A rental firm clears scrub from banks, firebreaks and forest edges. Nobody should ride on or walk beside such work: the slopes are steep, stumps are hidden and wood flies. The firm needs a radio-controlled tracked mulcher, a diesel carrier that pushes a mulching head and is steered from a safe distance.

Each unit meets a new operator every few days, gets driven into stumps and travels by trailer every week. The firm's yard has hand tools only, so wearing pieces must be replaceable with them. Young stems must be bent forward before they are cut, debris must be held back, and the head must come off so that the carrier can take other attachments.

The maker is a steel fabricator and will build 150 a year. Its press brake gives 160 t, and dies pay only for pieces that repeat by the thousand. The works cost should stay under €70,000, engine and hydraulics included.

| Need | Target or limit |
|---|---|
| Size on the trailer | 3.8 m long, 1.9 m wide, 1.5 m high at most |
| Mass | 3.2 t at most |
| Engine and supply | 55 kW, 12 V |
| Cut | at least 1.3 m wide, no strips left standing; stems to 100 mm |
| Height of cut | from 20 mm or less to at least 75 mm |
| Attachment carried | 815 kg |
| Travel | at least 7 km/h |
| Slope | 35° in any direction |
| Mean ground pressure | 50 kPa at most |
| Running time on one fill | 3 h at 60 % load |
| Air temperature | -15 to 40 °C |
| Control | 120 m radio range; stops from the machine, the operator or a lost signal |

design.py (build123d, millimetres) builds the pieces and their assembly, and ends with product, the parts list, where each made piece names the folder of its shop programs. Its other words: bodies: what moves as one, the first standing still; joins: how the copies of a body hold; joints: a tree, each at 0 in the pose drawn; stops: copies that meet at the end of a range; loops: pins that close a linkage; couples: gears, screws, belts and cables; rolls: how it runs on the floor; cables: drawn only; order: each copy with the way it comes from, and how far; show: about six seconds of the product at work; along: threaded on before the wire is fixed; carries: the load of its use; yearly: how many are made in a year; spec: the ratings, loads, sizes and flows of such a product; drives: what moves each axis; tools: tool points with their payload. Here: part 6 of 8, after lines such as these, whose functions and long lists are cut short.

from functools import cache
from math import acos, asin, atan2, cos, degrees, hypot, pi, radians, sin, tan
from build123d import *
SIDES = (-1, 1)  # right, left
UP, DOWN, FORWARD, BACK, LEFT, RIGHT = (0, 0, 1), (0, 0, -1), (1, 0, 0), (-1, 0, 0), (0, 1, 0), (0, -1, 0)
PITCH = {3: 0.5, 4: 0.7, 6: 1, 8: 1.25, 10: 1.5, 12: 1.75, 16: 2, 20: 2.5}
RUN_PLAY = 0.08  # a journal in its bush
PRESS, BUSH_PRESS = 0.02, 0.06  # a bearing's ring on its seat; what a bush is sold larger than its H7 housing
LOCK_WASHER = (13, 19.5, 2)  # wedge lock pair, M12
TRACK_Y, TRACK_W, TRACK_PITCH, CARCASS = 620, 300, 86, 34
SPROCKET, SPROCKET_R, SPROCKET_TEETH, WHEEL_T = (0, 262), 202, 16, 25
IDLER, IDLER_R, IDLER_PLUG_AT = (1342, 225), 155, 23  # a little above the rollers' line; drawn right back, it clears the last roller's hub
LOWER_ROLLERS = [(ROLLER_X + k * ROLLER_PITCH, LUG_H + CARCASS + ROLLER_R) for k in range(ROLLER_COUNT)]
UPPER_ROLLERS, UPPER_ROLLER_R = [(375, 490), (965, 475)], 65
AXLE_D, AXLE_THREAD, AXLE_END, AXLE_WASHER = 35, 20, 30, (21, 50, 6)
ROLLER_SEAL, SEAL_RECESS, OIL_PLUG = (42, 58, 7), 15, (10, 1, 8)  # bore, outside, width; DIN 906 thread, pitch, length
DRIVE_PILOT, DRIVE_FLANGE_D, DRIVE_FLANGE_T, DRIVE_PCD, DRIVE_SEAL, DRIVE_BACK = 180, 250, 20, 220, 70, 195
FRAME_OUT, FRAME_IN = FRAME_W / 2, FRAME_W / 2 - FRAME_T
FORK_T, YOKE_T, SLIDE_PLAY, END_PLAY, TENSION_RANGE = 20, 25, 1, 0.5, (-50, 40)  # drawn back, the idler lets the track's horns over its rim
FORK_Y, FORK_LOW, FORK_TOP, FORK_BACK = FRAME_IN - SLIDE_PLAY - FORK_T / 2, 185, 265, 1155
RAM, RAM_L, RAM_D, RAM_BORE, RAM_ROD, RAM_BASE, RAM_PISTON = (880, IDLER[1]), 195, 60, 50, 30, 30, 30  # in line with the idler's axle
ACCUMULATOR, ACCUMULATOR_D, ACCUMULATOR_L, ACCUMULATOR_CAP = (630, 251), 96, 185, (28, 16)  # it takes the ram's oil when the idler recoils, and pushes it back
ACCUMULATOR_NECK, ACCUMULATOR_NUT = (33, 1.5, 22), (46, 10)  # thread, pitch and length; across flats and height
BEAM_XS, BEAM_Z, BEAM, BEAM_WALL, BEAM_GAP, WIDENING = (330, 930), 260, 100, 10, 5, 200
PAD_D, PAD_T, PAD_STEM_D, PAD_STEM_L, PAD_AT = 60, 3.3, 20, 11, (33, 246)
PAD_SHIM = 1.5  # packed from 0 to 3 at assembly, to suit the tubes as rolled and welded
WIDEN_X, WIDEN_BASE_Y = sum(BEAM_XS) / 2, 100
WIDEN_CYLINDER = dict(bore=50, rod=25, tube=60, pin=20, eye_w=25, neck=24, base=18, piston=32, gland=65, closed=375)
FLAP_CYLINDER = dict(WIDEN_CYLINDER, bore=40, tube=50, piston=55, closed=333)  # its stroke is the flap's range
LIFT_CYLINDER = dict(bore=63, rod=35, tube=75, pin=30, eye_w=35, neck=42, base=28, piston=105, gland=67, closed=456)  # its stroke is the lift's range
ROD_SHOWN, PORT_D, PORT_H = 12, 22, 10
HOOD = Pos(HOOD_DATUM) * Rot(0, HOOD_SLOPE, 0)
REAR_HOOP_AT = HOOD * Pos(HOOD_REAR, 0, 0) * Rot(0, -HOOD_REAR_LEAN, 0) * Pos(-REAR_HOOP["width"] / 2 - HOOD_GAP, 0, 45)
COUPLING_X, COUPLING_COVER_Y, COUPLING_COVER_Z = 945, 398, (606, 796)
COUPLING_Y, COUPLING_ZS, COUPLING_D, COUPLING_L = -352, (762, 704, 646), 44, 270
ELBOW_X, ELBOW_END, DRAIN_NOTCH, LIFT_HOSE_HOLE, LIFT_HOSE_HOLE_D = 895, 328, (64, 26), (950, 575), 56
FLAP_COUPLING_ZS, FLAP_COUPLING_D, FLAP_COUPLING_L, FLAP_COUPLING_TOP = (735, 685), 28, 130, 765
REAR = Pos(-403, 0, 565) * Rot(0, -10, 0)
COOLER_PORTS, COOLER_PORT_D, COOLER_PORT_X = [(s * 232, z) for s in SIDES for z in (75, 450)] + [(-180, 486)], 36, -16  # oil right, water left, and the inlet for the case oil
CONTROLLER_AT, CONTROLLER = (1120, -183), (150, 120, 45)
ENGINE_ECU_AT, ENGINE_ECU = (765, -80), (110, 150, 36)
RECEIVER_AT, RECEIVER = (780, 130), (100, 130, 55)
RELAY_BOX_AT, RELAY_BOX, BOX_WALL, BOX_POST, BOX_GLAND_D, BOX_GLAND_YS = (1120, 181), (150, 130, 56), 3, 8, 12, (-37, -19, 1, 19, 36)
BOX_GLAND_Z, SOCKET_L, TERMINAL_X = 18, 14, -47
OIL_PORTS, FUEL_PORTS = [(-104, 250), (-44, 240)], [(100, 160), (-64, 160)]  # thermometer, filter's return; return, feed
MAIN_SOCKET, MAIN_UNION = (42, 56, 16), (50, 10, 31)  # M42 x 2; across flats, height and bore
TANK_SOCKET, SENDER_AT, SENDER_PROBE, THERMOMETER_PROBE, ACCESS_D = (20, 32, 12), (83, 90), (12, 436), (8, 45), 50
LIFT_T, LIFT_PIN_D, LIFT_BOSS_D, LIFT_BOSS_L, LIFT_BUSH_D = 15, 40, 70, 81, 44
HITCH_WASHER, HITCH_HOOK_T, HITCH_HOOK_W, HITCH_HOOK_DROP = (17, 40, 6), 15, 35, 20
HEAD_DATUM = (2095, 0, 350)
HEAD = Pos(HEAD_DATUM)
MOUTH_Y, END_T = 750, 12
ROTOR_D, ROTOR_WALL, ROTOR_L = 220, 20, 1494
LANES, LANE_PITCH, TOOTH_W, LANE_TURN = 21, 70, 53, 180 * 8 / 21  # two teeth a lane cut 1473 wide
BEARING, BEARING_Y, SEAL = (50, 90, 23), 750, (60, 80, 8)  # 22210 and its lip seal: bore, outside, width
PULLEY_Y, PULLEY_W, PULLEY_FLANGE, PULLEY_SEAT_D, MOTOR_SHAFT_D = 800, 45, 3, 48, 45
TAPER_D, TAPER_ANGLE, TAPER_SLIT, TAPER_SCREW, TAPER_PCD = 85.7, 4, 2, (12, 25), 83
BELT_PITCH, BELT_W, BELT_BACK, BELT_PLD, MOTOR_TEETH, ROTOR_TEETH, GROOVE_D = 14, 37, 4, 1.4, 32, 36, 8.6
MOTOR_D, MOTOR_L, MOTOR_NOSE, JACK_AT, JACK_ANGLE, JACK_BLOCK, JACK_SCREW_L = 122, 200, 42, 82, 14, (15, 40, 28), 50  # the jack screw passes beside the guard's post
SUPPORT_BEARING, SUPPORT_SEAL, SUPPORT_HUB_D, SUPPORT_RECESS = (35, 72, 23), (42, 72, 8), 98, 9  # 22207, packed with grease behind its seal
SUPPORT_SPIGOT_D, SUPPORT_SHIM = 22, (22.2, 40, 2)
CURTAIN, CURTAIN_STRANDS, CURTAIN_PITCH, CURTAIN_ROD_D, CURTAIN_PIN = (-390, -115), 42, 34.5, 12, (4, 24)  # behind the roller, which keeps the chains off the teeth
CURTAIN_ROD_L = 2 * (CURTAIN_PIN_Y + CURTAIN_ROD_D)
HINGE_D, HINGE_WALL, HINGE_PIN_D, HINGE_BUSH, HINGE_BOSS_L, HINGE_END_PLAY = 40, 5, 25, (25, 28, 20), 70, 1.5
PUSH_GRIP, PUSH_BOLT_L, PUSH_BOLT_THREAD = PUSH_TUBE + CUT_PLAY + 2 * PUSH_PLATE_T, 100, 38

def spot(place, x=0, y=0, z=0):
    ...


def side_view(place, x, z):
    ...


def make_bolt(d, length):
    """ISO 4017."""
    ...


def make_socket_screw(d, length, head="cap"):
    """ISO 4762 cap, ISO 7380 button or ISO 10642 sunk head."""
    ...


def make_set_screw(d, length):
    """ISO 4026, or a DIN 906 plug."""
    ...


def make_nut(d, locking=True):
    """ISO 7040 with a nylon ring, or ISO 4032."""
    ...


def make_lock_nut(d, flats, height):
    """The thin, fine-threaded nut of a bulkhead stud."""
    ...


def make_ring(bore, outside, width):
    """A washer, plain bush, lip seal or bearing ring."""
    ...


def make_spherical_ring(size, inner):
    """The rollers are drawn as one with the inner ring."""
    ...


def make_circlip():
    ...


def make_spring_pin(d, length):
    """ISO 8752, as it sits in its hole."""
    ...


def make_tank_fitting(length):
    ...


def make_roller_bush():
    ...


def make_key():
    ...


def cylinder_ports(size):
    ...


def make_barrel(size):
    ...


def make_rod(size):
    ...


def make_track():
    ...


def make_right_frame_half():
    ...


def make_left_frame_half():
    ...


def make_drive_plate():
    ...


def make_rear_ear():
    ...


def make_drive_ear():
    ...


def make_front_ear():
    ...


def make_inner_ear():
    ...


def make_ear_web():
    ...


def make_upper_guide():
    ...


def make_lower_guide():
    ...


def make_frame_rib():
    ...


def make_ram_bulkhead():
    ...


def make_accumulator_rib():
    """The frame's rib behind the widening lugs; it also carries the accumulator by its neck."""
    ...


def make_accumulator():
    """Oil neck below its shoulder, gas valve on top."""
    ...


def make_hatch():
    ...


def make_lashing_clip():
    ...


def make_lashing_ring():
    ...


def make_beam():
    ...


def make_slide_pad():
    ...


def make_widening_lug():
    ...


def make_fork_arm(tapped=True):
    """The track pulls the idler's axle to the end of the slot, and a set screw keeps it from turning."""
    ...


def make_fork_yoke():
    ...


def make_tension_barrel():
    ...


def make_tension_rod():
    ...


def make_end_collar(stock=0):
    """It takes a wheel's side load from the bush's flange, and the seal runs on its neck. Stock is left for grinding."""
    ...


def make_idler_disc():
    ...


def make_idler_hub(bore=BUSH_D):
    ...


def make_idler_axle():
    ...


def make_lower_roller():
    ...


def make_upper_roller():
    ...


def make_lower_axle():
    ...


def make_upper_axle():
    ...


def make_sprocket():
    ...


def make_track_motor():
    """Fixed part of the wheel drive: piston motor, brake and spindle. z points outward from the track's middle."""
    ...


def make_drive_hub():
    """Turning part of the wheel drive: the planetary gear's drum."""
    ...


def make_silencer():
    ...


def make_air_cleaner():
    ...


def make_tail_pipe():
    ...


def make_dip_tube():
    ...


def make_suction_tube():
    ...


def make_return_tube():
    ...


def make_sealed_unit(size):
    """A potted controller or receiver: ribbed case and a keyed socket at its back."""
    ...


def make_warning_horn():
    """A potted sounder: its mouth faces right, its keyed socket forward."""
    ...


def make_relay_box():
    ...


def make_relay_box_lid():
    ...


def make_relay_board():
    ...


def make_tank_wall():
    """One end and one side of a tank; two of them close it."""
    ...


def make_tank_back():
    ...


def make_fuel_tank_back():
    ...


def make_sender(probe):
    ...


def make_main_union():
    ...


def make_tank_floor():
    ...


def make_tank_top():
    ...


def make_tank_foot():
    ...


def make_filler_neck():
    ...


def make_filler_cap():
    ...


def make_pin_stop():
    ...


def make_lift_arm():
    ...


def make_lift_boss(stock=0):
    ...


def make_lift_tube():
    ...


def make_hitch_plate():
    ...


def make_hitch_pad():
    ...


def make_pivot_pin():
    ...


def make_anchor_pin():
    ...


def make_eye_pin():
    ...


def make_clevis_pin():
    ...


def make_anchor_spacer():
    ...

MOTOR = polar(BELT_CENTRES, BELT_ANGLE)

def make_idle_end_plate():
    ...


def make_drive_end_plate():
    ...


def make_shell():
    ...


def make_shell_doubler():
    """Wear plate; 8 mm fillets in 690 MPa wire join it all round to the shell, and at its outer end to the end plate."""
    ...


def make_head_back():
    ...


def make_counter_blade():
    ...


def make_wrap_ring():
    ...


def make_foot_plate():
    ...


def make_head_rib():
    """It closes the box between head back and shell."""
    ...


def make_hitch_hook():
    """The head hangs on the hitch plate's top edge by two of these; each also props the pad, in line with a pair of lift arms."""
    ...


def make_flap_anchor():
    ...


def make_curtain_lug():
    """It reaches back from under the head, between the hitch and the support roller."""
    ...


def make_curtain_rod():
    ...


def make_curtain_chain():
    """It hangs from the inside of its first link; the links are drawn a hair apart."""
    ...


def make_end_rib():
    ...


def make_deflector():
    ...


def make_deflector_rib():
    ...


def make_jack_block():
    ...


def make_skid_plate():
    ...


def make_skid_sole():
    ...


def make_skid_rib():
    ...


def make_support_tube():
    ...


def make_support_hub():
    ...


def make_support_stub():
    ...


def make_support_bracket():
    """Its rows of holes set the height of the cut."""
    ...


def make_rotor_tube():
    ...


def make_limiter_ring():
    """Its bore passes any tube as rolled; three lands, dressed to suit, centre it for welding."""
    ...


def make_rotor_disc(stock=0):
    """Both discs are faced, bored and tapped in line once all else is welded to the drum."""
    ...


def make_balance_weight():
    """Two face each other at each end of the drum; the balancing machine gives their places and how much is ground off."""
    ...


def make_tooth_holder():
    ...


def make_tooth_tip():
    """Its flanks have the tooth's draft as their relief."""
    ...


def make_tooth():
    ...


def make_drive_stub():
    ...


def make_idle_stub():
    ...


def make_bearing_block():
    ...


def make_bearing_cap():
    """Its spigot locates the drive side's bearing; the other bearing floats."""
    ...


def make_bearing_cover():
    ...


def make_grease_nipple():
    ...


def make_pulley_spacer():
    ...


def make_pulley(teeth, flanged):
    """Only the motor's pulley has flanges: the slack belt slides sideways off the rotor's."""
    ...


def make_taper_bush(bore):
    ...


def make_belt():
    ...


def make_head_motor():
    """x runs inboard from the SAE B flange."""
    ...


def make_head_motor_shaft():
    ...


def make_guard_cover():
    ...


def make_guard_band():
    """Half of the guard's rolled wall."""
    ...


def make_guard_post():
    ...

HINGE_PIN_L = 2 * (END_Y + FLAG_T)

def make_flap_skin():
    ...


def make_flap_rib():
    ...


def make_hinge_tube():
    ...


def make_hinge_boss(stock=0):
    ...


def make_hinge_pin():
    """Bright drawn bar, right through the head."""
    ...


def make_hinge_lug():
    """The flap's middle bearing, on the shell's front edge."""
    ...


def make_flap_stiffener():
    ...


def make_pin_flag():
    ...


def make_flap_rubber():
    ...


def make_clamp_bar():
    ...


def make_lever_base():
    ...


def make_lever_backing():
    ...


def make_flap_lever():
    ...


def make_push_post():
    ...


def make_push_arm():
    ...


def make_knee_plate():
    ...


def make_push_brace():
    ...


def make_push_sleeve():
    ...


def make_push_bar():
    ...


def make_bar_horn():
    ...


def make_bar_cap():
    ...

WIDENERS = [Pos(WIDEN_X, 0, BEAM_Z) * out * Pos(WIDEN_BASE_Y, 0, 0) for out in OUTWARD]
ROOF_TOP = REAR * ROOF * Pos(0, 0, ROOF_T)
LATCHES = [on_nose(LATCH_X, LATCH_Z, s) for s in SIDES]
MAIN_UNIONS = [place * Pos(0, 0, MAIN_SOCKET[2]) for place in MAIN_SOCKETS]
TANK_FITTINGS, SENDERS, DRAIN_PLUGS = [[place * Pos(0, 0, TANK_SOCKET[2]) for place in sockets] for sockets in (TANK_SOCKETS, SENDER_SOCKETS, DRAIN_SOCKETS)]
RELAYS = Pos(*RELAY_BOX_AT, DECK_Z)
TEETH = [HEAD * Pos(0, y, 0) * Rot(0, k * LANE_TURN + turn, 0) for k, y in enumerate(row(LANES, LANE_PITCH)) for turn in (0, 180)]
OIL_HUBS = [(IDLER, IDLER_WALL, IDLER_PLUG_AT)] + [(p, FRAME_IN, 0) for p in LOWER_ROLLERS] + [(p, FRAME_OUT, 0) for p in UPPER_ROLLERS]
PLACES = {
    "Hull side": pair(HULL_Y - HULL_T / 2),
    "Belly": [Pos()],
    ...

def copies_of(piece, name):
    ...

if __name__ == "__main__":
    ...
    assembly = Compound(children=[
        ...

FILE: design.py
        *copies_of(make_silencer(), "Silencer"),  # Silencer
        *copies_of(make_air_cleaner(), "Air cleaner"),  # Air cleaner
        *copies_of(make_bolt(8, 16), "Canister screw"),  # Canister screw
        *copies_of(make_tail_pipe(), "Tail pipe"),  # Tail pipe
        *copies_of(make_bolt(8, 16), "Tail pipe screw"),  # Tail pipe screw
        *copies_of(make_sealed_unit(CONTROLLER), "Controller"),  # Controller
        *copies_of(make_sealed_unit(ENGINE_ECU), "Engine controller"),  # Engine controller
        *copies_of(make_sealed_unit(RECEIVER), "Receiver"),  # Receiver
        *copies_of(make_warning_horn(), "Warning horn"),  # Warning horn
        *copies_of(make_relay_box(), "Relay box"),  # Relay box
        *copies_of(make_relay_box_lid(), "Relay box lid"),  # Relay box lid
        *copies_of(make_relay_board(), "Relay board"),  # Relay board
        *copies_of(make_socket_screw(3, 8), "Board screw"),  # Board screw
        *copies_of(make_socket_screw(4, 12), "Lid screw"),  # Lid screw
        *copies_of(make_socket_screw(6, 16), "Electrics screw"),  # Electrics screw
        *copies_of(make_tank_wall(), "Tank wall"),  # Tank wall
        *copies_of(make_tank_back(), "Tank back"),  # Tank back
        *copies_of(make_fuel_tank_back(), "Fuel tank back"),  # Fuel tank back
        *copies_of(make_ring(*TANK_SOCKET), "Tank socket"),  # Tank socket
        *copies_of(make_dip_tube(), "Dip tube"),  # Dip tube
        *copies_of(make_tank_fitting(8), "Hose union"),  # Hose union
        *copies_of(make_ring(*MAIN_SOCKET), "Main socket"),  # Main socket
        *copies_of(make_main_union(), "Main union"),  # Main union
        *copies_of(make_suction_tube(), "Suction tube"),  # Suction tube
        *copies_of(make_return_tube(), "Return tube"),  # Return tube
        *copies_of(make_sender(SENDER_PROBE), "Level sender"),  # Level sender
        *copies_of(make_sender(THERMOMETER_PROBE), "Oil thermometer"),  # Oil thermometer
        *copies_of(make_tank_fitting(8), "Drain plug"),  # Drain plug
        *copies_of(make_tank_floor(), "Tank floor"),  # Tank floor
        *copies_of(make_tank_top(), "Tank top"),  # Tank top
        *copies_of(make_tank_foot(), "Tank foot"),  # Tank foot
        *copies_of(make_filler_neck(), "Filler neck"),  # Filler neck
        *copies_of(make_filler_cap(), "Filler cap"),  # Filler cap
        *copies_of(make_bolt(10, 20), "Tank screw"),  # Tank screw
        *copies_of(make_right_frame_half(), "Right frame half"),  # Right frame half
        *copies_of(make_left_frame_half(), "Left frame half"),  # Left frame half
        *copies_of(make_drive_plate(), "Drive plate"),  # Drive plate
        *copies_of(make_rear_ear(), "Rear ear"),  # Rear ear
        *copies_of(make_drive_ear(), "Drive ear"),  # Drive ear
        *copies_of(make_front_ear(), "Front ear"),  # Front ear
        *copies_of(make_inner_ear(), "Inner ear"),  # Inner ear
        *copies_of(make_ear_web(), "Ear web"),  # Ear web
        *copies_of(make_upper_guide(), "Upper guide"),  # Upper guide
        *copies_of(make_lower_guide(), "Lower guide"),  # Lower guide
        *copies_of(make_bolt(10, 25), "Guide screw"),  # Guide screw
        *copies_of(make_ram_bulkhead(), "Ram bulkhead"),  # Ram bulkhead
        *copies_of(make_frame_rib(), "Frame rib"),  # Frame rib
        *copies_of(make_accumulator_rib(), "Accumulator rib"),  # Accumulator rib
        *copies_of(make_accumulator(), "Accumulator"),  # Accumulator
        *copies_of(make_lock_nut(ACCUMULATOR_NECK[0], *ACCUMULATOR_NUT), "Accumulator nut"),  # Accumulator nut
        *copies_of(make_beam(), "Beam"),  # Beam
        *copies_of(make_slide_pad(), "Slide pad"),  # Slide pad
        *copies_of(make_ring(PAD_STEM_D + 1, PAD_D, PAD_SHIM), "Pad shim"),  # Pad shim
        *copies_of(make_widening_lug(), "Widening lug"),  # Widening lug
        *copies_of(make_barrel(WIDEN_CYLINDER), "Widening barrel"),  # Widening barrel
        *copies_of(make_rod(WIDEN_CYLINDER), "Widening rod"),  # Widening rod
        *copies_of(make_clevis_pin(), "Clevis pin"),  # Clevis pin
        *copies_of(make_ring(13, 30, 6), "Clevis washer"),  # Clevis washer
        *copies_of(make_nut(12), "Clevis nut"),  # Clevis nut
        *copies_of(make_hatch(), "Hatch"),  # Hatch
        *copies_of(make_bolt(8, 12), "Hatch screw"),  # Hatch screw
        *copies_of(make_lashing_clip(), "Lashing clip"),  # Lashing clip
        *copies_of(make_lashing_ring(), "Lashing ring"),  # Lashing ring
        *copies_of(make_fork_arm(), "Fork arm"),  # Fork arm
        *copies_of(make_fork_yoke(), "Fork yoke"),  # Fork yoke
        *copies_of(make_tension_barrel(), "Tension barrel"),  # Tension barrel
        *copies_of(make_tension_rod(), "Tension rod"),  # Tension rod
        *copies_of(make_bolt(12, 40), "Ram screw"),  # Ram screw
        *copies_of(make_idler_disc(), "Idler disc"),  # Idler disc
        *copies_of(make_idler_hub(), "Idler hub"),  # Idler hub
        *copies_of(make_idler_axle(), "Idler axle"),  # Idler axle
        *copies_of(make_set_screw(10, 25), "Idler set screw"),  # Idler set screw
        *copies_of(make_lower_roller(), "Lower roller"),  # Lower roller
        *copies_of(make_upper_roller(), "Upper roller"),  # Upper roller
        *copies_of(make_lower_axle(), "Lower axle"),  # Lower axle
        *copies_of(make_upper_axle(), "Upper axle"),  # Upper axle
        *copies_of(make_roller_bush(), "Idler bush"),  # Idler bush
        *copies_of(make_roller_bush(), "Lower bush"),  # Lower bush
        *copies_of(make_roller_bush(), "Upper bush"),  # Upper bush
        *copies_of(make_end_collar(), "End collar"),  # End collar
        *copies_of(make_ring(*ROLLER_SEAL), "Roller seal"),  # Roller seal
        *copies_of(make_set_screw(*OIL_PLUG[::2]), "Oil plug"),  # Oil plug
        *copies_of(make_ring(*AXLE_WASHER), "Axle washer"),  # Axle washer
        *copies_of(make_nut(AXLE_THREAD), "Axle nut"),  # Axle nut
        *copies_of(make_track_motor(), "Track motor"),  # Track motor
        *copies_of(make_drive_hub(), "Drive hub"),  # Drive hub
        *copies_of(make_sprocket(), "Sprocket"),  # Sprocket
        *copies_of(make_socket_screw(12, 45), "Drive screw"),  # Drive screw
        *copies_of(make_socket_screw(12, 45), "Sprocket screw"),  # Sprocket screw
        *copies_of(make_track(), "Track"),  # Track
        *copies_of(make_lift_arm(), "Lift arm"),  # Lift arm
        *copies_of(make_lift_boss(), "Lift boss"),  # Lift boss
        *copies_of(make_ring(LIFT_PIN_D, LIFT_BUSH_D + BUSH_PRESS, LIFT_PIN_D), "Lift bush"),  # Lift bush
        *copies_of(make_grease_nipple(), "Lift nipple"),  # Lift nipple
        *copies_of(make_lift_tube(), "Lift tube"),  # Lift tube
        *copies_of(make_hitch_plate(), "Hitch plate"),  # Hitch plate
        *copies_of(make_bolt(16, 45), "Hitch screw"),  # Hitch screw
        *copies_of(make_ring(*HITCH_WASHER), "Hitch washer"),  # Hitch washer
        *copies_of(make_barrel(LIFT_CYLINDER), "Lift barrel"),  # Lift barrel
        *copies_of(make_rod(LIFT_CYLINDER), "Lift rod"),  # Lift rod
        *copies_of(make_pivot_pin(), "Pivot pin"),  # Pivot pin
        *copies_of(make_anchor_pin(), "Anchor pin"),  # Anchor pin
        *copies_of(make_eye_pin(), "Eye pin"),  # Eye pin
        *copies_of(make_pin_stop(), "Pin stop"),  # Pin stop
        *copies_of(make_anchor_spacer(), "Anchor spacer"),  # Anchor spacer
        *copies_of(make_ring(21, 50, 6), "Lift washer"),  # Lift washer
        *copies_of(make_nut(20), "Lift nut"),  # Lift nut
        *copies_of(make_drive_end_plate(), "Drive end plate"),  # Drive end plate
        *copies_of(make_idle_end_plate(), "Idle end plate"),  # Idle end plate
        *copies_of(make_shell(), "Shell"),  # Shell
        *copies_of(make_shell_doubler(), "Shell doubler"),  # Shell doubler
        *copies_of(make_head_back(), "Head back"),  # Head back
        *copies_of(make_head_rib(), "Head rib"),  # Head rib
        *copies_of(make_hitch_pad(), "Hitch pad"),  # Hitch pad
        *copies_of(make_hitch_hook(), "Hitch hook"),  # Hitch hook
        *copies_of(make_wrap_ring(), "Wrap ring"),  # Wrap ring
        *copies_of(make_socket_screw(8, 20), "Wrap screw"),  # Wrap screw
        *copies_of(make_foot_plate(), "Foot plate"),  # Foot plate
        *copies_of(make_flap_anchor(), "Flap anchor"),  # Flap anchor
        *copies_of(make_curtain_lug(), "Curtain lug"),  # Curtain lug
        *copies_of(make_curtain_rod(), "Curtain rod"),  # Curtain rod
        *copies_of(make_curtain_chain(), "Curtain chain"),  # Curtain chain
        *copies_of(make_spring_pin(*CURTAIN_PIN), "Curtain pin"),  # Curtain pin
        *copies_of(make_deflector(), "Deflector"),  # Deflector
        *copies_of(make_deflector_rib(), "Deflector rib"),  # Deflector rib
        *copies_of(make_end_rib(), "End rib"),  # End rib
        *copies_of(make_guard_post(), "Guard post"),  # Guard post
        *copies_of(make_jack_block(), "Jack block"),  # Jack block
        *copies_of(make_bolt(10, JACK_SCREW_L), "Jack screw"),  # Jack screw
        *copies_of(make_counter_blade(), "Counter blade"),  # Counter blade
        *copies_of(make_socket_screw(10, 25, "sunk"), "Counter screw"),  # Counter screw
        *copies_of(make_skid_plate(), "Skid plate"),  # Skid plate
        *copies_of(make_skid_sole(), "Skid sole"),  # Skid sole
        *copies_of(make_skid_rib(), "Skid rib"),  # Skid rib
        *copies_of(make_ring(*LOCK_WASHER), "Skid washer"),  # Skid washer
        *copies_of(make_bolt(12, 25), "Skid screw"),  # Skid screw
        *copies_of(make_support_tube(), "Support tube"),  # Support tube
        *copies_of(make_support_hub(), "Support hub"),  # Support hub
        *copies_of(make_spherical_ring(SUPPORT_BEARING, inner=True), "Support inner ring"),  # Support inner ring
        *copies_of(make_spherical_ring(SUPPORT_BEARING, inner=False), "Support outer ring"),  # Support outer ring
        *copies_of(make_support_stub(), "Support stub"),  # Support stub
        *copies_of(make_ring(*SUPPORT_SEAL), "Support seal"),  # Support seal
        *copies_of(make_ring(*SUPPORT_SHIM), "Support shim"),  # Support shim
        *copies_of(make_support_bracket(), "Support bracket"),  # Support bracket
        *copies_of(make_ring(13, 30, 6), "Support washer"),  # Support washer
        *copies_of(make_bolt(12, 25), "Support screw"),  # Support screw
        *copies_of(make_bolt(12, 35), "Bracket bolt"),  # Bracket bolt
        *copies_of(make_bolt(12, 22), "Bracket screw"),  # Bracket screw
        *copies_of(make_rotor_tube(), "Rotor tube"),  # Rotor tube
        *copies_of(make_limiter_ring(), "Limiter ring"),  # Limiter ring
        *copies_of(make_rotor_disc(), "Rotor disc"),  # Rotor disc
        *copies_of(make_balance_weight(), "Balance weight"),  # Balance weight
        *copies_of(make_tooth_holder(), "Tooth holder"),  # Tooth holder
        *copies_of(make_tooth(), "Tooth"),  # Tooth
        *copies_of(make_tooth_tip(), "Tooth tip"),  # Tooth tip
        *copies_of(make_ring(*LOCK_WASHER), "Tooth washer"),  # Tooth washer
        *copies_of(make_socket_screw(12, 50), "Tooth screw"),  # Tooth screw
        *copies_of(make_drive_stub(), "Drive stub"),  # Drive stub
        *copies_of(make_idle_stub(), "Idle stub"),  # Idle stub
        *copies_of(make_socket_screw(12, 45), "Stub screw"),  # Stub screw
        *copies_of(make_bearing_block(), "Bearing block"),  # Bearing block
        *copies_of(make_spherical_ring(BEARING, inner=True), "Rotor inner ring"),  # Rotor inner ring
        *copies_of(make_spherical_ring(BEARING, inner=False), "Rotor outer ring"),  # Rotor outer ring
        *copies_of(make_circlip(), "Circlip"),  # Circlip
        *copies_of(make_ring(*SEAL), "Lip seal"),  # Lip seal
        *copies_of(make_bearing_cap(), "Bearing cap"),  # Bearing cap
        *copies_of(make_bearing_cover(), "Bearing cover"),  # Bearing cover
        *copies_of(make_grease_nipple(), "Grease nipple"),  # Grease nipple
        *copies_of(make_bolt(12, 40), "Block screw"),  # Block screw
        *copies_of(make_pulley_spacer(), "Pulley spacer"),  # Pulley spacer
        *copies_of(make_pulley(ROTOR_TEETH, flanged=False), "Rotor pulley"),  # Rotor pulley
        *copies_of(make_pulley(MOTOR_TEETH, flanged=True), "Motor pulley"),  # Motor pulley
        *copies_of(make_taper_bush(PULLEY_SEAT_D), "Rotor taper bush"),  # Rotor taper bush
        *copies_of(make_taper_bush(MOTOR_SHAFT_D), "Motor taper bush"),  # Motor taper bush
        *copies_of(make_set_screw(*TAPER_SCREW), "Taper screw"),  # Taper screw
        *copies_of(make_belt(), "Belt"),  # Belt
        *copies_of(make_key(), "Key"),  # Key
        *copies_of(make_ring(13, 60, 4), "Pulley washer"),  # Pulley washer
        *copies_of(make_ring(*LOCK_WASHER), "Lock washer"),  # Lock washer
        *copies_of(make_bolt(12, 25), "Pulley screw"),  # Pulley screw
        *copies_of(make_head_motor(), "Head motor"),  # Head motor
        *copies_of(make_head_motor_shaft(), "Head motor shaft"),  # Head motor shaft
        *copies_of(make_ring(13, 24, 2.5), "Motor washer"),  # Motor washer
        *copies_of(make_bolt(12, 30), "Motor screw"),  # Motor screw
        *copies_of(make_guard_cover(), "Guard cover"),  # Guard cover
        *copies_of(make_guard_band(), "Guard band"),  # Guard band
        *copies_of(make_bolt(10, 16), "Guard screw"),  # Guard screw
        *copies_of(make_flap_skin(), "Flap skin"),  # Flap skin
        *copies_of(make_flap_rib(), "Flap rib"),  # Flap rib
        *copies_of(make_flap_stiffener(), "Flap stiffener"),  # Flap stiffener
        *copies_of(make_hinge_lug(), "Hinge lug"),  # Hinge lug
        *copies_of(make_hinge_tube(), "Hinge tube"),  # Hinge tube
        *copies_of(make_hinge_boss(), "Hinge boss"),  # Hinge boss
        *copies_of(make_ring(HINGE_BUSH[0] + RUN_PLAY, HINGE_BUSH[1] + BUSH_PRESS, HINGE_BUSH[2]), "Hinge bush"),  # Hinge bush
        *copies_of(make_hinge_pin(), "Hinge pin"),  # Hinge pin
        *copies_of(make_pin_flag(), "Pin flag"),  # Pin flag
        *copies_of(make_bolt(10, 16), "Flag screw"),  # Flag screw
        *copies_of(make_flap_rubber(), "Flap rubber"),  # Flap rubber
        *copies_of(make_clamp_bar(), "Clamp bar"),  # Clamp bar
        *copies_of(make_bolt(10, 35), "Lip bolt"),  # Lip bolt
        *copies_of(make_nut(10), "Lip nut"),  # Lip nut
        *copies_of(make_lever_base(), "Lever base"),  # Lever base
        *copies_of(make_flap_lever(), "Flap lever"),  # Flap lever
        *copies_of(make_lever_backing(), "Lever backing"),  # Lever backing
        *copies_of(make_socket_screw(10, 20, "button"), "Lever screw"),  # Lever screw
        *copies_of(make_barrel(FLAP_CYLINDER), "Flap barrel"),  # Flap barrel
        *copies_of(make_rod(FLAP_CYLINDER), "Flap rod"),  # Flap rod
        *copies_of(make_push_post(), "Push post"),  # Push post
        *copies_of(make_push_arm(), "Push arm"),  # Push arm
        *copies_of(make_knee_plate(), "Knee plate"),  # Knee plate
        *copies_of(make_push_bar(), "Push bar"),  # Push bar
        *copies_of(make_bar_horn(), "Bar horn"),  # Bar horn
        *copies_of(make_bar_cap(), "Bar cap"),  # Bar cap
        *copies_of(make_push_brace(), "Push brace"),  # Push brace
        *copies_of(make_push_sleeve(), "Push sleeve"),  # Push sleeve
        *copies_of(make_bolt(16, PUSH_BOLT_L), "Push bolt"),  # Push bolt
        *copies_of(make_nut(16), "Push nut"),  # Push nut
    ])


# ======================================================================== the product

S235, S355, DC01, ALLOY, WEAR, STAINLESS = "mild steel S235", "structural steel S355", "steel DC01", "alloy steel 42CrMo4", "wear steel 450 HB", "stainless steel 304"
GREY, BLACK, ORANGE = "#3a3e44 paint", "#17181a paint", "#f07c28 paint"
DRIVE_UNIT = "hydraulic wheel drive: piston motor 30 cm3, 325 bar, planetary gearbox 22:1, spring brake, face seal"
MOTOR_UNIT = "hydraulic piston motor 45 cm3, 300 bar, SAE B, with outboard bearing, relief valves and speed pickup"
FAN_UNIT = "fan 440 with hydraulic gear motor 6 cm3, built-in relief and 12 V reversing valve"
WIDEN_UNIT = "hydraulic cylinder 50/25 x 200, greased eye ends for 20 mm pins, 180 bar"
FLAP_UNIT = "hydraulic cylinder 40/25 x 135 with stop tube, greased eye ends for 20 mm pins, 180 bar"
LIFT_UNIT = "hydraulic cylinder 63/35 x 160 with stop tube, greased eye ends for 30 mm pins, 180 bar"
TENSION_UNIT = "hydraulic track tension cylinder 50/30 x 90, tapped ends"
BEARING_UNIT = "spherical roller bearing 22210 W33, 50 x 90 x 23"
SUPPORT_UNIT = "spherical roller bearing 22207, 35 x 72 x 23"
BUSH_UNIT = "flanged bronze bush 35 x 45 x 40 with oil grooves"
LOCK_UNIT = "wedge lock washer pair M12"
LASHING_UNIT = "weld-on lashing ring with clip, 3 t"
LATCH_UNIT = "rubber T draw latch, 75 long, with screw-on anchor"
HINGE_UNIT = "torque hinge 120 wide, 15 Nm, stop at 75 degrees"


def made(folder, material, finish):
    return {"folder": folder, "material": material, "finish": finish}


def bought(name, material, finish, grams, threads=(), **more):
    return {"bought": name, "material": material, "finish": finish, "grams": grams, **({"threads": threads} if threads else {}), **more}


def thread(d, to, male=False, pitch=None, start=0):
    return [{"male": male, "d": d, "pitch": pitch or PITCH[d], "from": [0, 0, start], "to": [0, 0, to]}]


def tapped(d, places, depth):
    return [{"male": False, "d": d, "pitch": PITCH[d], "from": spot(place), "to": spot(place, z=depth)} for place in places]


def every(*names):
    return [f"{name}-{k + 1}" for name in names for k in range(len(PLACES[name]))]


def share(k, *names, of=2):
    """The k-th of so many equal shares of each piece's copies: 0 is the right side, 1 the left."""
    return [copy for name in names for copy in every(name)[k * len(PLACES[name]) // of:(k + 1) * len(PLACES[name]) // of]]


def heading(place, x=0, y=0, z=0):
    return [round(b - a, 6) + 0 for a, b in zip(spot(place), spot(place, x, y, z))]


def put(copies, way=UP, travel=200):
    return [{"put": copies, "from": way, "travel": travel}]


def steer(copies, *moves):
    return [{"put": copies, "path": moves}]


def insert(copies, travel=60, *before):
    """Steps for screws, nuts, pins and bushes, each along its own axis; further moves bring them there."""
    ways = {}
    for copy in copies:
        name, _, number = copy.rpartition("-")
        ways.setdefault((name, tuple(heading(PLACES[name][int(number) - 1], z=1))), []).append(copy)
    return [step for (_, way), alike in ways.items() for step in (steer(alike, [travel * v for v in way], *before) if before else put(alike, way, travel))]


def outside(*names, travel=200):
    """Steps for pieces that go on from the right and from the left."""
    return [step for name in names for k in (0, 1) for step in put(share(k, name), OUT[k], travel)]


def group(name, first, *steps):
    return [{"group": name, "steps": [{"put": first}, *[step for some in steps for step in some]]}]


def joined(how, copies, bases):
    """Joins the copies to the bases, the longer list dealt out evenly over the shorter."""
    count = max(len(copies), len(bases))
    return [[copies[k * len(copies) // count], bases[k * len(bases) // count], how] for k in range(count)]


def welds(base, *names):
    """MAG fillet welds."""
    return [join for name in names for join in joined("weld", every(name), every(base))]


def presses(base, *names):
    return [join for name in names for join in joined("press", every(name), every(base))]


def hinge(name, on, point, y=0, way=LEFT, **more):
    return {"name": name, "type": "hinge", "on": on, "moves": name, "at": [point[0], y, point[1]], "axis": way, **more}


def slide(name, on, place, limits):
    return {"name": name, "type": "slide", "on": on, "moves": name, "at": spot(place), "axis": heading(place, x=1), "range": limits}


HAND, OUT = ("right", "left"), (RIGHT, LEFT)
DECK_TABS, SHELF_TABS, WALL_TABS = every("Tab")[:6], every("Tab")[6:12], every("Tab")[12:]
TANK_BACKS = every("Tank back", "Fuel tank back")
PORT_SOCKETS, TOP_SOCKETS, FLOOR_SOCKETS = every("Tank socket")[:-4], every("Tank socket")[-4:-2], every("Tank socket")[-2:]
HALVES = ("Right frame half", "Left frame half")
FRAME_WALLS = share(0, *HALVES) + share(1, *HALVES)
OUTER_WALLS, INNER_WALLS = FRAME_WALLS[::3], FRAME_WALLS[1:3]
POST_SLEEVES = every("Push sleeve")[::3]
BRACE_SLEEVES = [copy for copy in every("Push sleeve") if copy not in POST_SLEEVES]
CLEVISES = ("Clevis pin", "Clevis washer", "Clevis nut")
REAR_UP, REAR_AHEAD, HOOD_UP, ROOF_UP = heading(REAR, z=1), heading(REAR, x=1), heading(HOOD, z=1), heading(ROOF_TOP, z=1)
ROTOR_AXIS = HEAD_DATUM[::2]


def of_wheel(k, centre, *names):
    return share(k * len(OIL_HUBS) + [hub[0] for hub in OIL_HUBS].index(centre), *names, of=2 * len(OIL_HUBS))


def sealing(k, centre):
    """The two seals and the oil plug of one wheel."""
    return of_wheel(k, centre, "Roller seal", "Oil plug")


def rollers(k):
    """Name, centre, roller, bushes, axle and way in of each roller of one track."""
    return [(f"{HAND[k]} {kind.lower()} roller {n + 1}", centre, *[share(k * len(centres) + n, f"{kind} {piece}", of=2 * len(centres)) for piece in ("roller", "bush", "axle")], way)
            for kind, centres, way in (("Lower", LOWER_ROLLERS, DOWN), ("Upper", UPPER_ROLLERS, UP)) for n, centre in enumerate(centres)]


def track_bodies(k):
    return {
        f"{HAND[k]} track": share(k, *HALVES, "Drive plate", "Rear ear", "Drive ear", "Front ear", "Inner ear", "Ear web", "Frame rib", "Upper guide", "Lower guide", "Guide screw", "Ram bulkhead", "Beam", "Slide pad", "Pad shim", "Widening lug", "Widening rod",
                                  "Accumulator rib", "Accumulator", "Accumulator nut", "Hatch", "Hatch screw", "Lashing clip", "Lashing ring", "Tension barrel", "Lower axle", "Upper axle", "Axle washer", "Axle nut", "Track motor", "Drive screw", "Track")
        + share(2 + k, *CLEVISES, of=6) + share(2 * k + 1, "Ram screw", of=4) + [collar for _, centre, *_ in rollers(k) for collar in of_wheel(k, centre, "End collar")],
        f"{HAND[k]} tensioner": share(k, "Fork arm", "Fork yoke", "Tension rod", "Idler axle", "Idler set screw") + share(2 * k, "Ram screw", of=4) + of_wheel(k, IDLER, "End collar"),
        f"{HAND[k]} idler": share(k, "Idler disc", "Idler hub", "Idler bush") + sealing(k, IDLER),
        f"{HAND[k]} sprocket": share(k, "Drive hub", "Sprocket", "Sprocket screw"),
        **{name: roller + bushes + sealing(k, centre) for name, centre, roller, bushes, _, _ in rollers(k)},
    }


def track_joints(k):
    track, y = f"{HAND[k]} track", SIDES[k] * TRACK_Y
    return [
        slide(track, "hull", WIDENERS[k], [0, WIDENING]),
        slide(f"{HAND[k]} tensioner", track, Pos(FORK_BACK, y, RAM[1]), TENSION_RANGE),  # it goes forward only as the track stretches
        hinge(f"{HAND[k]} idler", f"{HAND[k]} tensioner", IDLER, y),
        hinge(f"{HAND[k]} sprocket", track, SPROCKET, y),
        *[hinge(name, track, centre, y) for name, centre, *_ in rollers(k)],
    ]

def track_couples(k):
    wheels = [(f"{HAND[k]} idler", share(k, "Idler disc"))] + [(name, roller) for name, _, roller, *_ in rollers(k)]
    return [{"follows": name, "drive": f"{HAND[k]} sprocket", "between": wheel + share(k, "Sprocket"), "belt": every("Track")[k]} for name, wheel in wheels]


def track_drives(k):
    return [
        {"joint": f"{HAND[k]} sprocket", "by": share(k, "Track motor", "Drive hub"), "rated": 2400, "peak": 3050, "speed": 610, "brake": True},  # 8.4 km/h
        {"joint": f"{HAND[k]} track", "by": share(k, "Widening barrel", "Widening rod"), "rated": 24000, "peak": 26500, "speed": 40, "brake": True},  # drawing in; it pushes out with 35 kN
        {"joint": f"{HAND[k]} tensioner", "by": share(k, "Tension barrel", "Tension rod"), "rated": 31000, "peak": 35300, "speed": 10, "brake": True},  # the drive's peak pulls the idler back with 27.4 kN; it recoils on its accumulator from 28.5 kN, all the way at 35.2
    ]


def track_unit(k):
    def its(*names):
        return share(k, *names)

    def filled(bushes, axle, centre):
        return insert(bushes[:1]) + put(axle, LEFT, 320) + insert(bushes[1:] + of_wheel(k, centre, "End collar") + sealing(k, centre), 120)

    hand, out, inward = HAND[k], OUT[k], OUT[1 - k]
    return [
        *group(f"{hand} idler", its("Idler hub"), put(its("Idler disc"), out), filled(its("Idler bush"), its("Idler axle"), IDLER)),
        *group(f"{hand} fork", its("Fork yoke"), put(its("Fork arm"), FORWARD), put(its("Tension barrel", "Tension rod"), BACK), insert(its("Ram screw")[:1]),
               put([f"@{hand} idler"], FORWARD, 400), insert(its("Idler set screw"))),
        *[step for name, centre, roller, bushes, axle, _ in rollers(k) for step in group(name, roller, filled(bushes, axle, centre))],
        *group(f"{hand} drive", its("Track motor", "Drive hub"), insert(its("Sprocket"), 160), insert(its("Sprocket screw"))),
        *group(f"{hand} track unit", its(HALVES[0]), put(its(HALVES[1]), LEFT), put(its("Ram bulkhead", "Frame rib", "Accumulator rib", "Upper guide"), DOWN, 250), put(its("Ear web")), put(its("Rear ear"), out), put(its("Drive plate"), inward),
               put(its("Front ear"), out), put(its("Inner ear", "Drive ear"), inward), put(its("Beam"), inward), *[put([lug], inward) for lug in its("Widening lug")],
               *[put([clip, eye], out) for clip, eye in zip(its("Lashing clip"), its("Lashing ring"))],
               put(its("Lower guide"), DOWN), insert(its("Guide screw")), put([f"@{hand} fork"], FORWARD, 600), insert(its("Ram screw")[1:]),
               insert(its("Accumulator", "Accumulator nut"), ACCUMULATOR_NECK[2] + 4, [0, 0, -250]),
               steer([f"@{hand} drive"], [0, SIDES[k] * (DRIVE_BACK - FRAME_OUT + 2), 0], [-500, 0, 0]), insert(its("Drive screw")),
               *[put([f"@{name}"], way) for name, *_, way in rollers(k)], insert(its("Axle washer", "Axle nut", "Hatch", "Hatch screw", "Pad shim", "Slide pad"), 40),
               [{"put": its("Track"), "in_place": "wound"}]),  # endless: levered on with the idler pushed back
    ]


def of_tank(k, copies):
    """The oil tank's (0) or the fuel tank's (1) share of what belongs to the ports."""
    return copies[-len(FUEL_PORTS):] if k else copies[:-len(FUEL_PORTS)]


def tank_steps(k, name, tubes=(), fittings=()):
    return group(name, share(k, "Tank floor"), put(share(k, "Tank foot"), DOWN), put([TANK_BACKS[k]], UP, 450), put(every(*tubes) + of_tank(k, every("Dip tube")), UP, 450), put(share(k, "Tank wall"), UP, 450),
                 put(share(k, "Tank top")), insert(share(k, "Filler neck") + of_tank(k, PORT_SOCKETS) + [TOP_SOCKETS[k], FLOOR_SOCKETS[k]] + every(*fittings) + of_tank(k, every("Hose union")) + share(k, "Drain plug")),
                 insert(share(k, "Level sender"), 450)) + put([f"@{name}"], UP, 500)


HULL_STEPS = [
    {"put": every("Belly")}, *[step for anchor in every("Widening anchor") for step in put([anchor], UP, 500)], *outside("Hull side"), *put(every("Sleeve"), LEFT, 900), *outside("Sleeve doubler", travel=300),
    *put(every("Engine bearer") + WALL_TABS + DECK_TABS, UP, 500), *put(every("Shelf"), BACK, 500), *put(SHELF_TABS, REAR_UP), *outside("Buttress", "Buttress lid"),
    *[step for k in (0, 1) for copies in (share(2 * k, "Lift cheek", of=4), share(k, "Cheek web"), share(k, "Cheek rib"), share(2 * k + 1, "Lift cheek", of=4)) for step in put(copies, OUT[k])],
    *outside("Rail"), *put(every("Hood frame"), HOOD_UP), *put(every("Front hoop"), UP, 500), *put(every("Coupling cover"), RIGHT), *put(every("Coupling plate"), LEFT),
    *insert(every("Gusset spacer")), *outside("Hoop gusset"), *insert(every("Pin stop")[:4] + every("Sleeve collar")),
]
LIFT_STEPS = [
    *group("lift frame", every("Hitch plate"), put(every("Lift arm")[::2], BACK), put(every("Lift tube")), put(every("Lift arm")[1::2], BACK), insert(every("Lift boss"), 100), insert(every("Pin stop")[4:] + every("Lift bush", "Lift nipple"))),
    *put(["@lift frame"], FORWARD, 400), *insert(every("Pivot pin"), 170),
    *[step for k in (0, 1) for step in put(share(k, "Lift barrel", "Lift rod"))], *put(every("Anchor spacer")), *insert(every("Anchor pin", "Eye pin"), 170), *insert(every("Lift washer", "Lift nut")),
]
RUNNING_GEAR_STEPS = [
    *outside("Service panel"), *insert(every("Service screw", "Track grommet", "Lift grommet")),
    *[step for k in (0, 1) for step in put(share(k, "Widening barrel", "Widening rod"), OUT[k], 450)], *insert(share(0, *CLEVISES, of=3), 90, [0, 0, 420], [900, 0, 0]),
    *track_unit(0), *put(["@right track unit"], RIGHT, 520), *track_unit(1), *put(["@left track unit"], LEFT, 520), *insert(share(1, *CLEVISES, of=3), 90),
]
POWER_STEPS = [
    *group("tray", every("Tray"), put(every("Valve block", "Oil filter", "Suction filter", "Tray grommet")), insert(every("Unit screw")[:-2])),
    *steer(["@tray"], [0, 0, 380], [1100, 0, 0]), *insert(every("Tray screw", "Isolator key")), *steer(every("Isolator"), [0, -40, 0], [0, 0, 600]),
    *put(every("Fuel filter", "Earth lug"), UP, 500), *insert(every("Unit screw")[-2:] + every("Earth screw"), 30), *put(every("Sump hatch"), DOWN, 100), *insert(every("Sump screw")),
    *tank_steps(0, "oil tank", ("Suction tube", "Return tube"), ("Main socket", "Main union", "Oil thermometer")), *tank_steps(1, "fuel tank"),
    *insert(every("Tank screw", "Engine mount")), *[step for k, s in enumerate(SIDES) for step in insert(every("Rebound cushion")[k::2], 42, [0, -s * 150, 0], [0, 0, 800]) + insert(every("Mount nut")[k::2], 20, [0, -s * 150, 0], [0, 0, 800])],
    *group("pump stay", every("Pump stay"), put(every("Stay foot"), BACK), put(every("Stay seat"))),
    *group("power pack", every("Engine"), put(every("Flywheel coupling"), FORWARD), insert(every("Flywheel screw")), put(every("Pump plate"), FORWARD), insert(every("Bell screw")),
           put(every("Rotor pump"), FORWARD), *[insert(share(k, "Pump screw", of=3), 36, [0, s * 250, 0]) for k, s in enumerate(SIDES)],
           put(every("Track pumps"), FORWARD), insert(every("Pump screw")[-2:], 36),
           put(["@pump stay"], DOWN), insert(every("Stay bolt", "Stay screw")),
           put(share(0, "Gear pump"), FORWARD), insert(share(0, "Gear pump screw")),
           steer(share(1, "Gear pump"), [40, 0, 0], [0, -250, 0]), insert(share(1, "Gear pump screw"), 40, [0, 0, 90], [0, -250, 0])),
    *steer(["@power pack"], [0, 0, 330], [-1700, 0, 0]), *insert(every("Engine screw"), 40, [100, 0, 0], [0, 0, 700]),
    *group("deck", every("Deck"), put(every("Latch plate", "Plug plate", "Battery cradle", "Nose buffer")), put(every("Controller", "Engine controller", "Receiver", "Warning horn", "Relay box", "Board fuse", "Deck grommet")),
           insert(every("Electrics screw", "Relay board", "Board screw", "Relay box lid", "Lid screw"))),
    *steer(["@deck"], [0, 0, 60], [950, 0, 0]), *insert(every("Deck screw", "Filler cap")), *put(every("Silencer", "Air cleaner"), UP, 450), *[step for k, s in enumerate(SIDES) for step in insert(every("Canister screw")[k::2], 75, [0, s * 125, 0], [1000, 0, 0])],
    *group("fan", every("Fan bridge"), put(every("Fan motor"), REAR_AHEAD), insert(every("Fan screw"), 20), *[put(every(name), heading(REAR, x=-1)) for name in ("Fan guard", "Fan")]),
    *group("cooling pack", every("Cooler"), put(["@fan"], REAR_AHEAD), insert(every("Shroud screw"))),
    *put(["@cooling pack"], REAR_UP, 600), *insert(every("Cooler screw"), 25),
]
HEAD_STEPS = [
    *[step for tooth, tip, place in zip(every("Tooth"), every("Tooth tip"), TEETH) for step in group(f"tipped {tooth}", [tooth], put([tip], heading(place, x=1), 30))],
    *group("rotor", every("Rotor tube"), insert(every("Rotor disc"), 100),
           *[insert(share(k, "Tooth holder", of=LANES), 120) + (put([every("Limiter ring")[k]], LEFT, ROTOR_L) if k < LANES - 1 else []) for k in range(LANES)],
           *[put([f"@tipped {tooth}"], heading(place, z=1), 100) for tooth, place in zip(every("Tooth"), TEETH)], insert(every("Tooth washer", "Tooth screw"), 120),
           *[put([weight], heading(place, x=1), 100) for weight, place in zip(every("Balance weight"), PLACES["Balance weight"])]),  # balanced in two planes to ISO 21940 G 16
    *[step for k in (0, 1) for step in group(f"{HAND[k]} support bearing", share(k, "Support stub"), put(share(k, "Support inner ring", "Support outer ring"), OUT[1 - k]))],  # pressed on by the inner ring, the stub standing on the anvil
    *group("support roller", every("Support tube"), insert(every("Support hub")), *[put([f"@{HAND[k]} support bearing"], OUT[k]) for k in (0, 1)],  # pressed in by the outer ring, with a sleeve over the stub
           insert(every("Support seal", "Support shim")), outside("Support bracket"), insert(every("Support washer", "Support screw"))),
    *[step for k in (0, 1) for step in (
        *group(f"{HAND[k]} skid", share(k, "Skid sole"), put(share(k, "Skid plate")), put(share(k, "Skid rib"), OUT[k])),
        *group(f"{HAND[k]} knuckle", share(k, "Hinge tube"), insert(share(k, "Hinge boss"))))],
    *group("hinge pin", every("Hinge pin"), insert(every("Pin flag"))),
    *group("guard", every("Guard cover"), *[put([band], LEFT) for band in every("Guard band")]),
    *group("flap lever", every("Lever base"), *[put([lever], BACK) for lever in every("Flap lever")]),
    *group("flap", every("Flap skin"), put(["@right knuckle"], DOWN), put(["@left knuckle"], DOWN), outside("Flap rib"), put(every("Flap stiffener"), BACK),
           insert(every("Hinge bush"), HINGE_BUSH[2] + 1, [0, 0, -100]), put(["@flap lever"], BACK),
           put(every("Lever backing"), FORWARD), insert(every("Lever screw", "Flap rubber", "Clamp bar", "Lip bolt", "Lip nut"))),
    *group("push frame", every("Push bar"), outside("Bar horn", "Bar cap"), put(every("Push arm"), DOWN), put(every("Push post"), DOWN), insert(POST_SLEEVES), put(every("Knee plate"), BACK, 300)),
    *[step for k in (0, 1) for step in group(f"{HAND[k]} brace", share(k, "Push brace"), insert(share(k, "Push sleeve")[1:]))],
    *group("head back", every("Head back"), put(every("Head rib"), FORWARD)),
    *group("head", every("Shell"), put(every("Shell doubler"), (1, 0, -1)), put(["@head back"], BACK), put(every("Hitch pad"), BACK), put(every("Hitch hook")), put(every("Curtain lug"), DOWN),
           *[put([anchor]) for anchor in every("Flap anchor")], put(every("Foot plate")), put(every("Hinge lug")),
           put(every("Drive end plate"), RIGHT), put(every("Idle end plate"), LEFT), put(share(0, "Wrap ring"), FORWARD, 500),
           put(every("Deflector rib", "End rib", "Jack block", "Guard post"), RIGHT), put(every("Deflector"), RIGHT),
           insert(every("Counter blade", "Counter screw"), 550), put(["@rotor"], FORWARD, 550), put(share(1, "Wrap ring"), FORWARD, 500), insert(every("Wrap screw")),
           insert(every("Drive stub", "Idle stub", "Stub screw", "Bearing block") + every("Lip seal")[:2], 200),
           *[put(share(k, "Rotor inner ring", "Rotor outer ring"), OUT[k]) for k in (0, 1)],
           insert(every("Circlip", "Pulley spacer", "Bearing cap", "Bearing cover") + every("Lip seal")[2:] + every("Block screw", "Grease nipple"), 120),
           steer(every("Head motor", "Head motor shaft"), [0, 100, 0], [0, 0, 200]), insert(every("Motor washer", "Motor screw")), insert(every("Jack screw"), 42, [0, -150, 0]),
           put(every("Key"), FORWARD, 20), insert(every("Rotor pulley", "Motor pulley", "Rotor taper bush", "Motor taper bush", "Taper screw", "Pulley washer", "Lock washer", "Pulley screw"), 80),
           [{"put": every("Belt"), "in_place": "wound"}],  # endless: with the motor slid in, it is laid round the motor's pulley and pushed onto the rotor's; the jack screw tightens it
           put(["@right skid"], RIGHT), put(["@left skid"], LEFT), insert(every("Skid washer", "Skid screw")), put(["@support roller"], DOWN), insert(every("Bracket bolt", "Bracket screw")),
           put(["@guard"], RIGHT), insert(every("Guard screw")), put(every("Curtain chain"), BACK), insert(every("Curtain rod"), CURTAIN_ROD_L + 150), insert(every("Curtain pin")),
           put(["@flap"], FORWARD, 400), put(["@hinge pin"], RIGHT, HINGE_PIN_L + 150), insert(every("Flag screw")),
           put(every("Flap barrel", "Flap rod"), UP, 500), insert(share(2, *CLEVISES, of=3), 90),
           put(["@push frame"], UP, 500), put(["@right brace"], UP, 600), put(["@left brace"], UP, 600), insert(every("Push bolt"), PUSH_BOLT_L + 10, [0, 0, 100], [-600, 0, 0]), insert(every("Push nut"))),
    *steer(["@head"], [0, 0, HITCH_HOOK_DROP + 2], [300, 0, 0]), *insert(every("Hitch washer", "Hitch screw")),
]
HOOD_STEPS = [
    *group("cooler housing", every("Roof"), put(every("Right housing", "Left housing"), DOWN), put(every("Grille"), heading(REAR, x=-1, z=-1)), put(every("Crest"), ROOF_UP), put(every("Crest hook"), LEFT),
           insert(every("Housing bolt", "Housing nut", "Aerial", "Aerial nut", "Stop button")), put(every("Stop contacts"), REAR_AHEAD, 40)),
    *put(every("Rear hoop"), heading(REAR_HOOP_AT, z=1), 500), *insert(every("Hoop bolt"), 80), *insert(every("Hoop nut"), 30),
    *steer(["@cooler housing"], heading(REAR_HOOP_AT, z=48), heading(REAR, x=-450)),
    *put(every("Rear hood"), UP, 400), *put(every("Front hood"), UP, 500), *outside("Hood panel"), *put(every("Tail pipe"), RIGHT), *insert(every("Tail pipe screw"), 400, [0, 0, 500]),
    *insert(every("Battery", "Battery strap", "Strap screw", "Main fuse"), 300), *put(every("Nose face")), *insert(every("Face screw", "Lamp", "Lamp nut") + share(0, "Leaf nut"), 30),
    *group("nose", every("Nose hood"), put(every("Air scoop", "Nose ridge")), insert(every("Latch keeper") + share(1, "Leaf nut"))),
    *put(["@nose"], UP, 450), *put(every("Face leaf", "Nose leaf"), FORWARD), *[step for k in (0, 1) for step in put(share(k, "Latch anchor", "Latch"), heading(LATCHES[k], z=1), 50)],
    *insert(every("Hood screw", "Leaf screw", "Latch screw"), 25), *insert(every("Hoop spacer", "Rail spacer", "Hoop screw", "Rail screw", "Gusset screw"), 70),
    *[step for k in (1, 0, 2) for step in insert(share(k, "Rotor coupling", "Rotor lock nut", of=3), 40)], *insert(every("Flap coupling", "Flap lock nut", "Rotor elbow", "Flap elbow", "Speed plug", "Plug nut"), 40),
]


def lead(d, *way, finish="black rubber"):
    """A hose or wire along straight runs and round bends; a body's name among the corners hands it over to that body, or lets it bow freely."""
    body, corners = "hull", []
    for item in way:
        if isinstance(item, str):
            body = item
        else:
            corners.append((body, Vector(item)))
    runs = [(b - a).normalized() for (_, a), (_, b) in zip(corners, corners[1:])]
    through = [(*corners[0], runs[0])]
    for (body, corner), before, after in zip(corners[1:], runs, runs[1:]):
        reach = BEND_RATIO * d * tan(radians(before.get_angle(after)) / 2)
        if body != "free":
            through += [(body, corner - before * reach, before), (body, corner + after * reach, after)]
    return {"d": d, "finish": finish, "through": [[body, [round(v, 1) for v in at], [round(v, 3) for v in run]] for body, at, run in [*through, (*corners[-1], runs[-1])]]}


def on_side(s, *way):
    return [item if isinstance(item, str) else (item[0], s * item[1], item[2]) for item in way]


def to_track(k, lane, x, z):
    """Under the flywheel, then in a loose bow below the sump that lets the track move out."""
    return on_side(SIDES[k], (470, 52 + lane, 348), (275, 135 + 1.2 * lane, 352), (215 - 0.5 * lane, 135 + 1.2 * lane, z + 25), (140 - 0.6 * lane, 22 + 1.1 * lane, z), f"{HAND[k]} track", (x, 22 + 1.1 * lane, z))


def barrel_port(place, size, n):
    """The last run to a banjo fitting on a cylinder's port."""
    x, z = cylinder_ports(size)[n], size["tube"] / 2 + PORT_H
    return [spot(place, x - 60, 0, z + 18 + 40 * n), spot(place, x, 0, z + 3)]


def from_terminal(n, aside=0):
    return [spot(RELAYS, x, BOX_GLAND_YS[n] + aside, BOX_GLAND_Z) for x in (TERMINAL_X, -110 - 6 * n)]


def from_controller(pin, tier, z):
    """Out of the controller's plug and down through the deck."""
    y, top, x = -175 - 6 * pin, 677 + 7 * tier, 968 - 8 * tier
    return [(CONTROLLER_AT[0] - CONTROLLER[0] / 2 - SOCKET_L, y, top), (x, y, top), (x, y, z)]


def from_cooler(n, reach):
    return [spot(REAR, COOLER_PORT_X + x, *COOLER_PORTS[n]) for x in (0, reach)]


BEND_RATIO = 3.3
RETURN, FUEL_RETURN, FUEL_FEED = [spot(place, z=3) for place in TANK_FITTINGS[1:]]
CHARGE_SUCTION, FAN_SUCTION, SUCTION, COOLER_RETURN = [spot(place, z=MAIN_UNION[1]) for place in MAIN_UNIONS]
RECEIVER_PLUG_X = RECEIVER_AT[0] - RECEIVER[0] / 2 - SOCKET_L
MOTOR_X, MOTOR_Z = side_view(HEAD, *MOTOR)
MOTOR_BACK, COUPLING_END, FLAP_COUPLING_END = MOTOR_L - MOUTH_Y, COUPLING_X + COUPLING_L, COUPLING_X + FLAP_COUPLING_L

# Oil: the rotor pump and each track pump drive their motor in a closed circuit of two hoses. Their charge pumps draw 49 L/min from the tank
# through the suction filter (DN32, then DN25). The motors' cases drain into the pumps' cases, and all this oil goes through the cooler (DN25).
# One gear pump feeds the valve block (right and left tension and widening, brakes, flap, lift), which returns through the oil filter.
# A second, on the engine's auxiliary drive, feeds only the fan motor, and its oil joins the case oil in the cooler: 69 L/min in all.
# Each gear pump has a suction of its own (DN19, DN25). No suction runs faster than 1.2 m/s, and both returns end deep under the oil's level.
# The controller tops each tension cylinder up to 50 bar behind its lock valve; the accumulator, charged to 145 bar, is its recoil spring.
HOSES = [
    lead(28, (520, -75, 517), (520, -235, 517), (ELBOW_X, -235, 517), (ELBOW_X, -235, COUPLING_ZS[1]), (ELBOW_X, -ELBOW_END, COUPLING_ZS[1])),  # rotor pump to its couplings
    lead(28, (555, -75, 575), (555, -195, 575), (ELBOW_X, -195, 575), (ELBOW_X, -195, COUPLING_ZS[0]), (ELBOW_X, -ELBOW_END, COUPLING_ZS[0])),
    lead(14, (ELBOW_X, -ELBOW_END, COUPLING_ZS[2]), (893, -304, 642), (842, -175, 546), (790, -75, 585)),  # head motor's drain, into the pumps' cases
    *[lead(d, (COUPLING_END, COUPLING_Y, z), (1440, COUPLING_Y, z), "free", (1440, y + 560, z + 130), "lift", (MOTOR_X + x, y, MOTOR_Z + up), (MOTOR_X + x, MOTOR_BACK, MOTOR_Z + up))  # couplings to the head's motor
      for z, (d, x, y, up) in zip(COUPLING_ZS, ((28, 20, -300, 22), (28, -18, -330, 4), (14, -5, -360, -30)))],
    *[lead(20, *on_side(SIDES[k], (x + 105 * k, 55, 485), (x + 105 * k, 52 + lane, 348)), *to_track(k, lane, port, 282), (port, SIDES[k] * (TRACK_Y - DRIVE_BACK), 282))  # track motors
      for k in (0, 1) for x, lane, port in ((700, 0, -20), (740, 22, 20))],
    *[lead(10, (525 + 15 * k, -150, 385 - 14 * k), (525 + 15 * k, SIDES[k] * 34, 385 - 14 * k), *to_track(k, -18, -28, 250)[:1], *to_track(k, -14, -28, 250)[1:], (-28, SIDES[k] * (TRACK_Y - DRIVE_BACK), 250)) for k in (0, 1)],  # brake release
    *[lead(12, *on_side(SIDES[k], (690, 12, 485), (690, 22, 344), (440, 22, 344), (300, 90, 346), (256, 100, 330), (238, 98, 250)), *to_track(k, -13, -10, 230)[3:], (-10, SIDES[k] * (TRACK_Y - DRIVE_BACK), 230)) for k in (0, 1)],  # track motors' case drains
    *[lead(10, (510, -170 - 15 * k, 416), (475 - 12 * k, -170 - 15 * k, 416), (475 - 12 * k, SIDES[k] * 92, 418 + 16 * k), *to_track(k, 40, 25, 245),  # tension: valve to accumulator
           *on_side(SIDES[k], (25, 375, 245), (190, 474, 366), (680, 474, 366), (760, 470, 250), (770, 596, 250), (660, TRACK_Y - 15, ACCUMULATOR[1]))) for k in (0, 1)],
    *[lead(12, (x, -150, 398), (x, 0, 398), (x, 0, 308), (x, s * (WIDEN_BASE_Y + port - 50), 308), (WIDEN_X, s * (WIDEN_BASE_Y + port), 304))  # widening cylinders
      for s in SIDES for port, x in zip(cylinder_ports(WIDEN_CYLINDER), (WIDEN_X + 10 * s, WIDEN_X + 26 * s))],
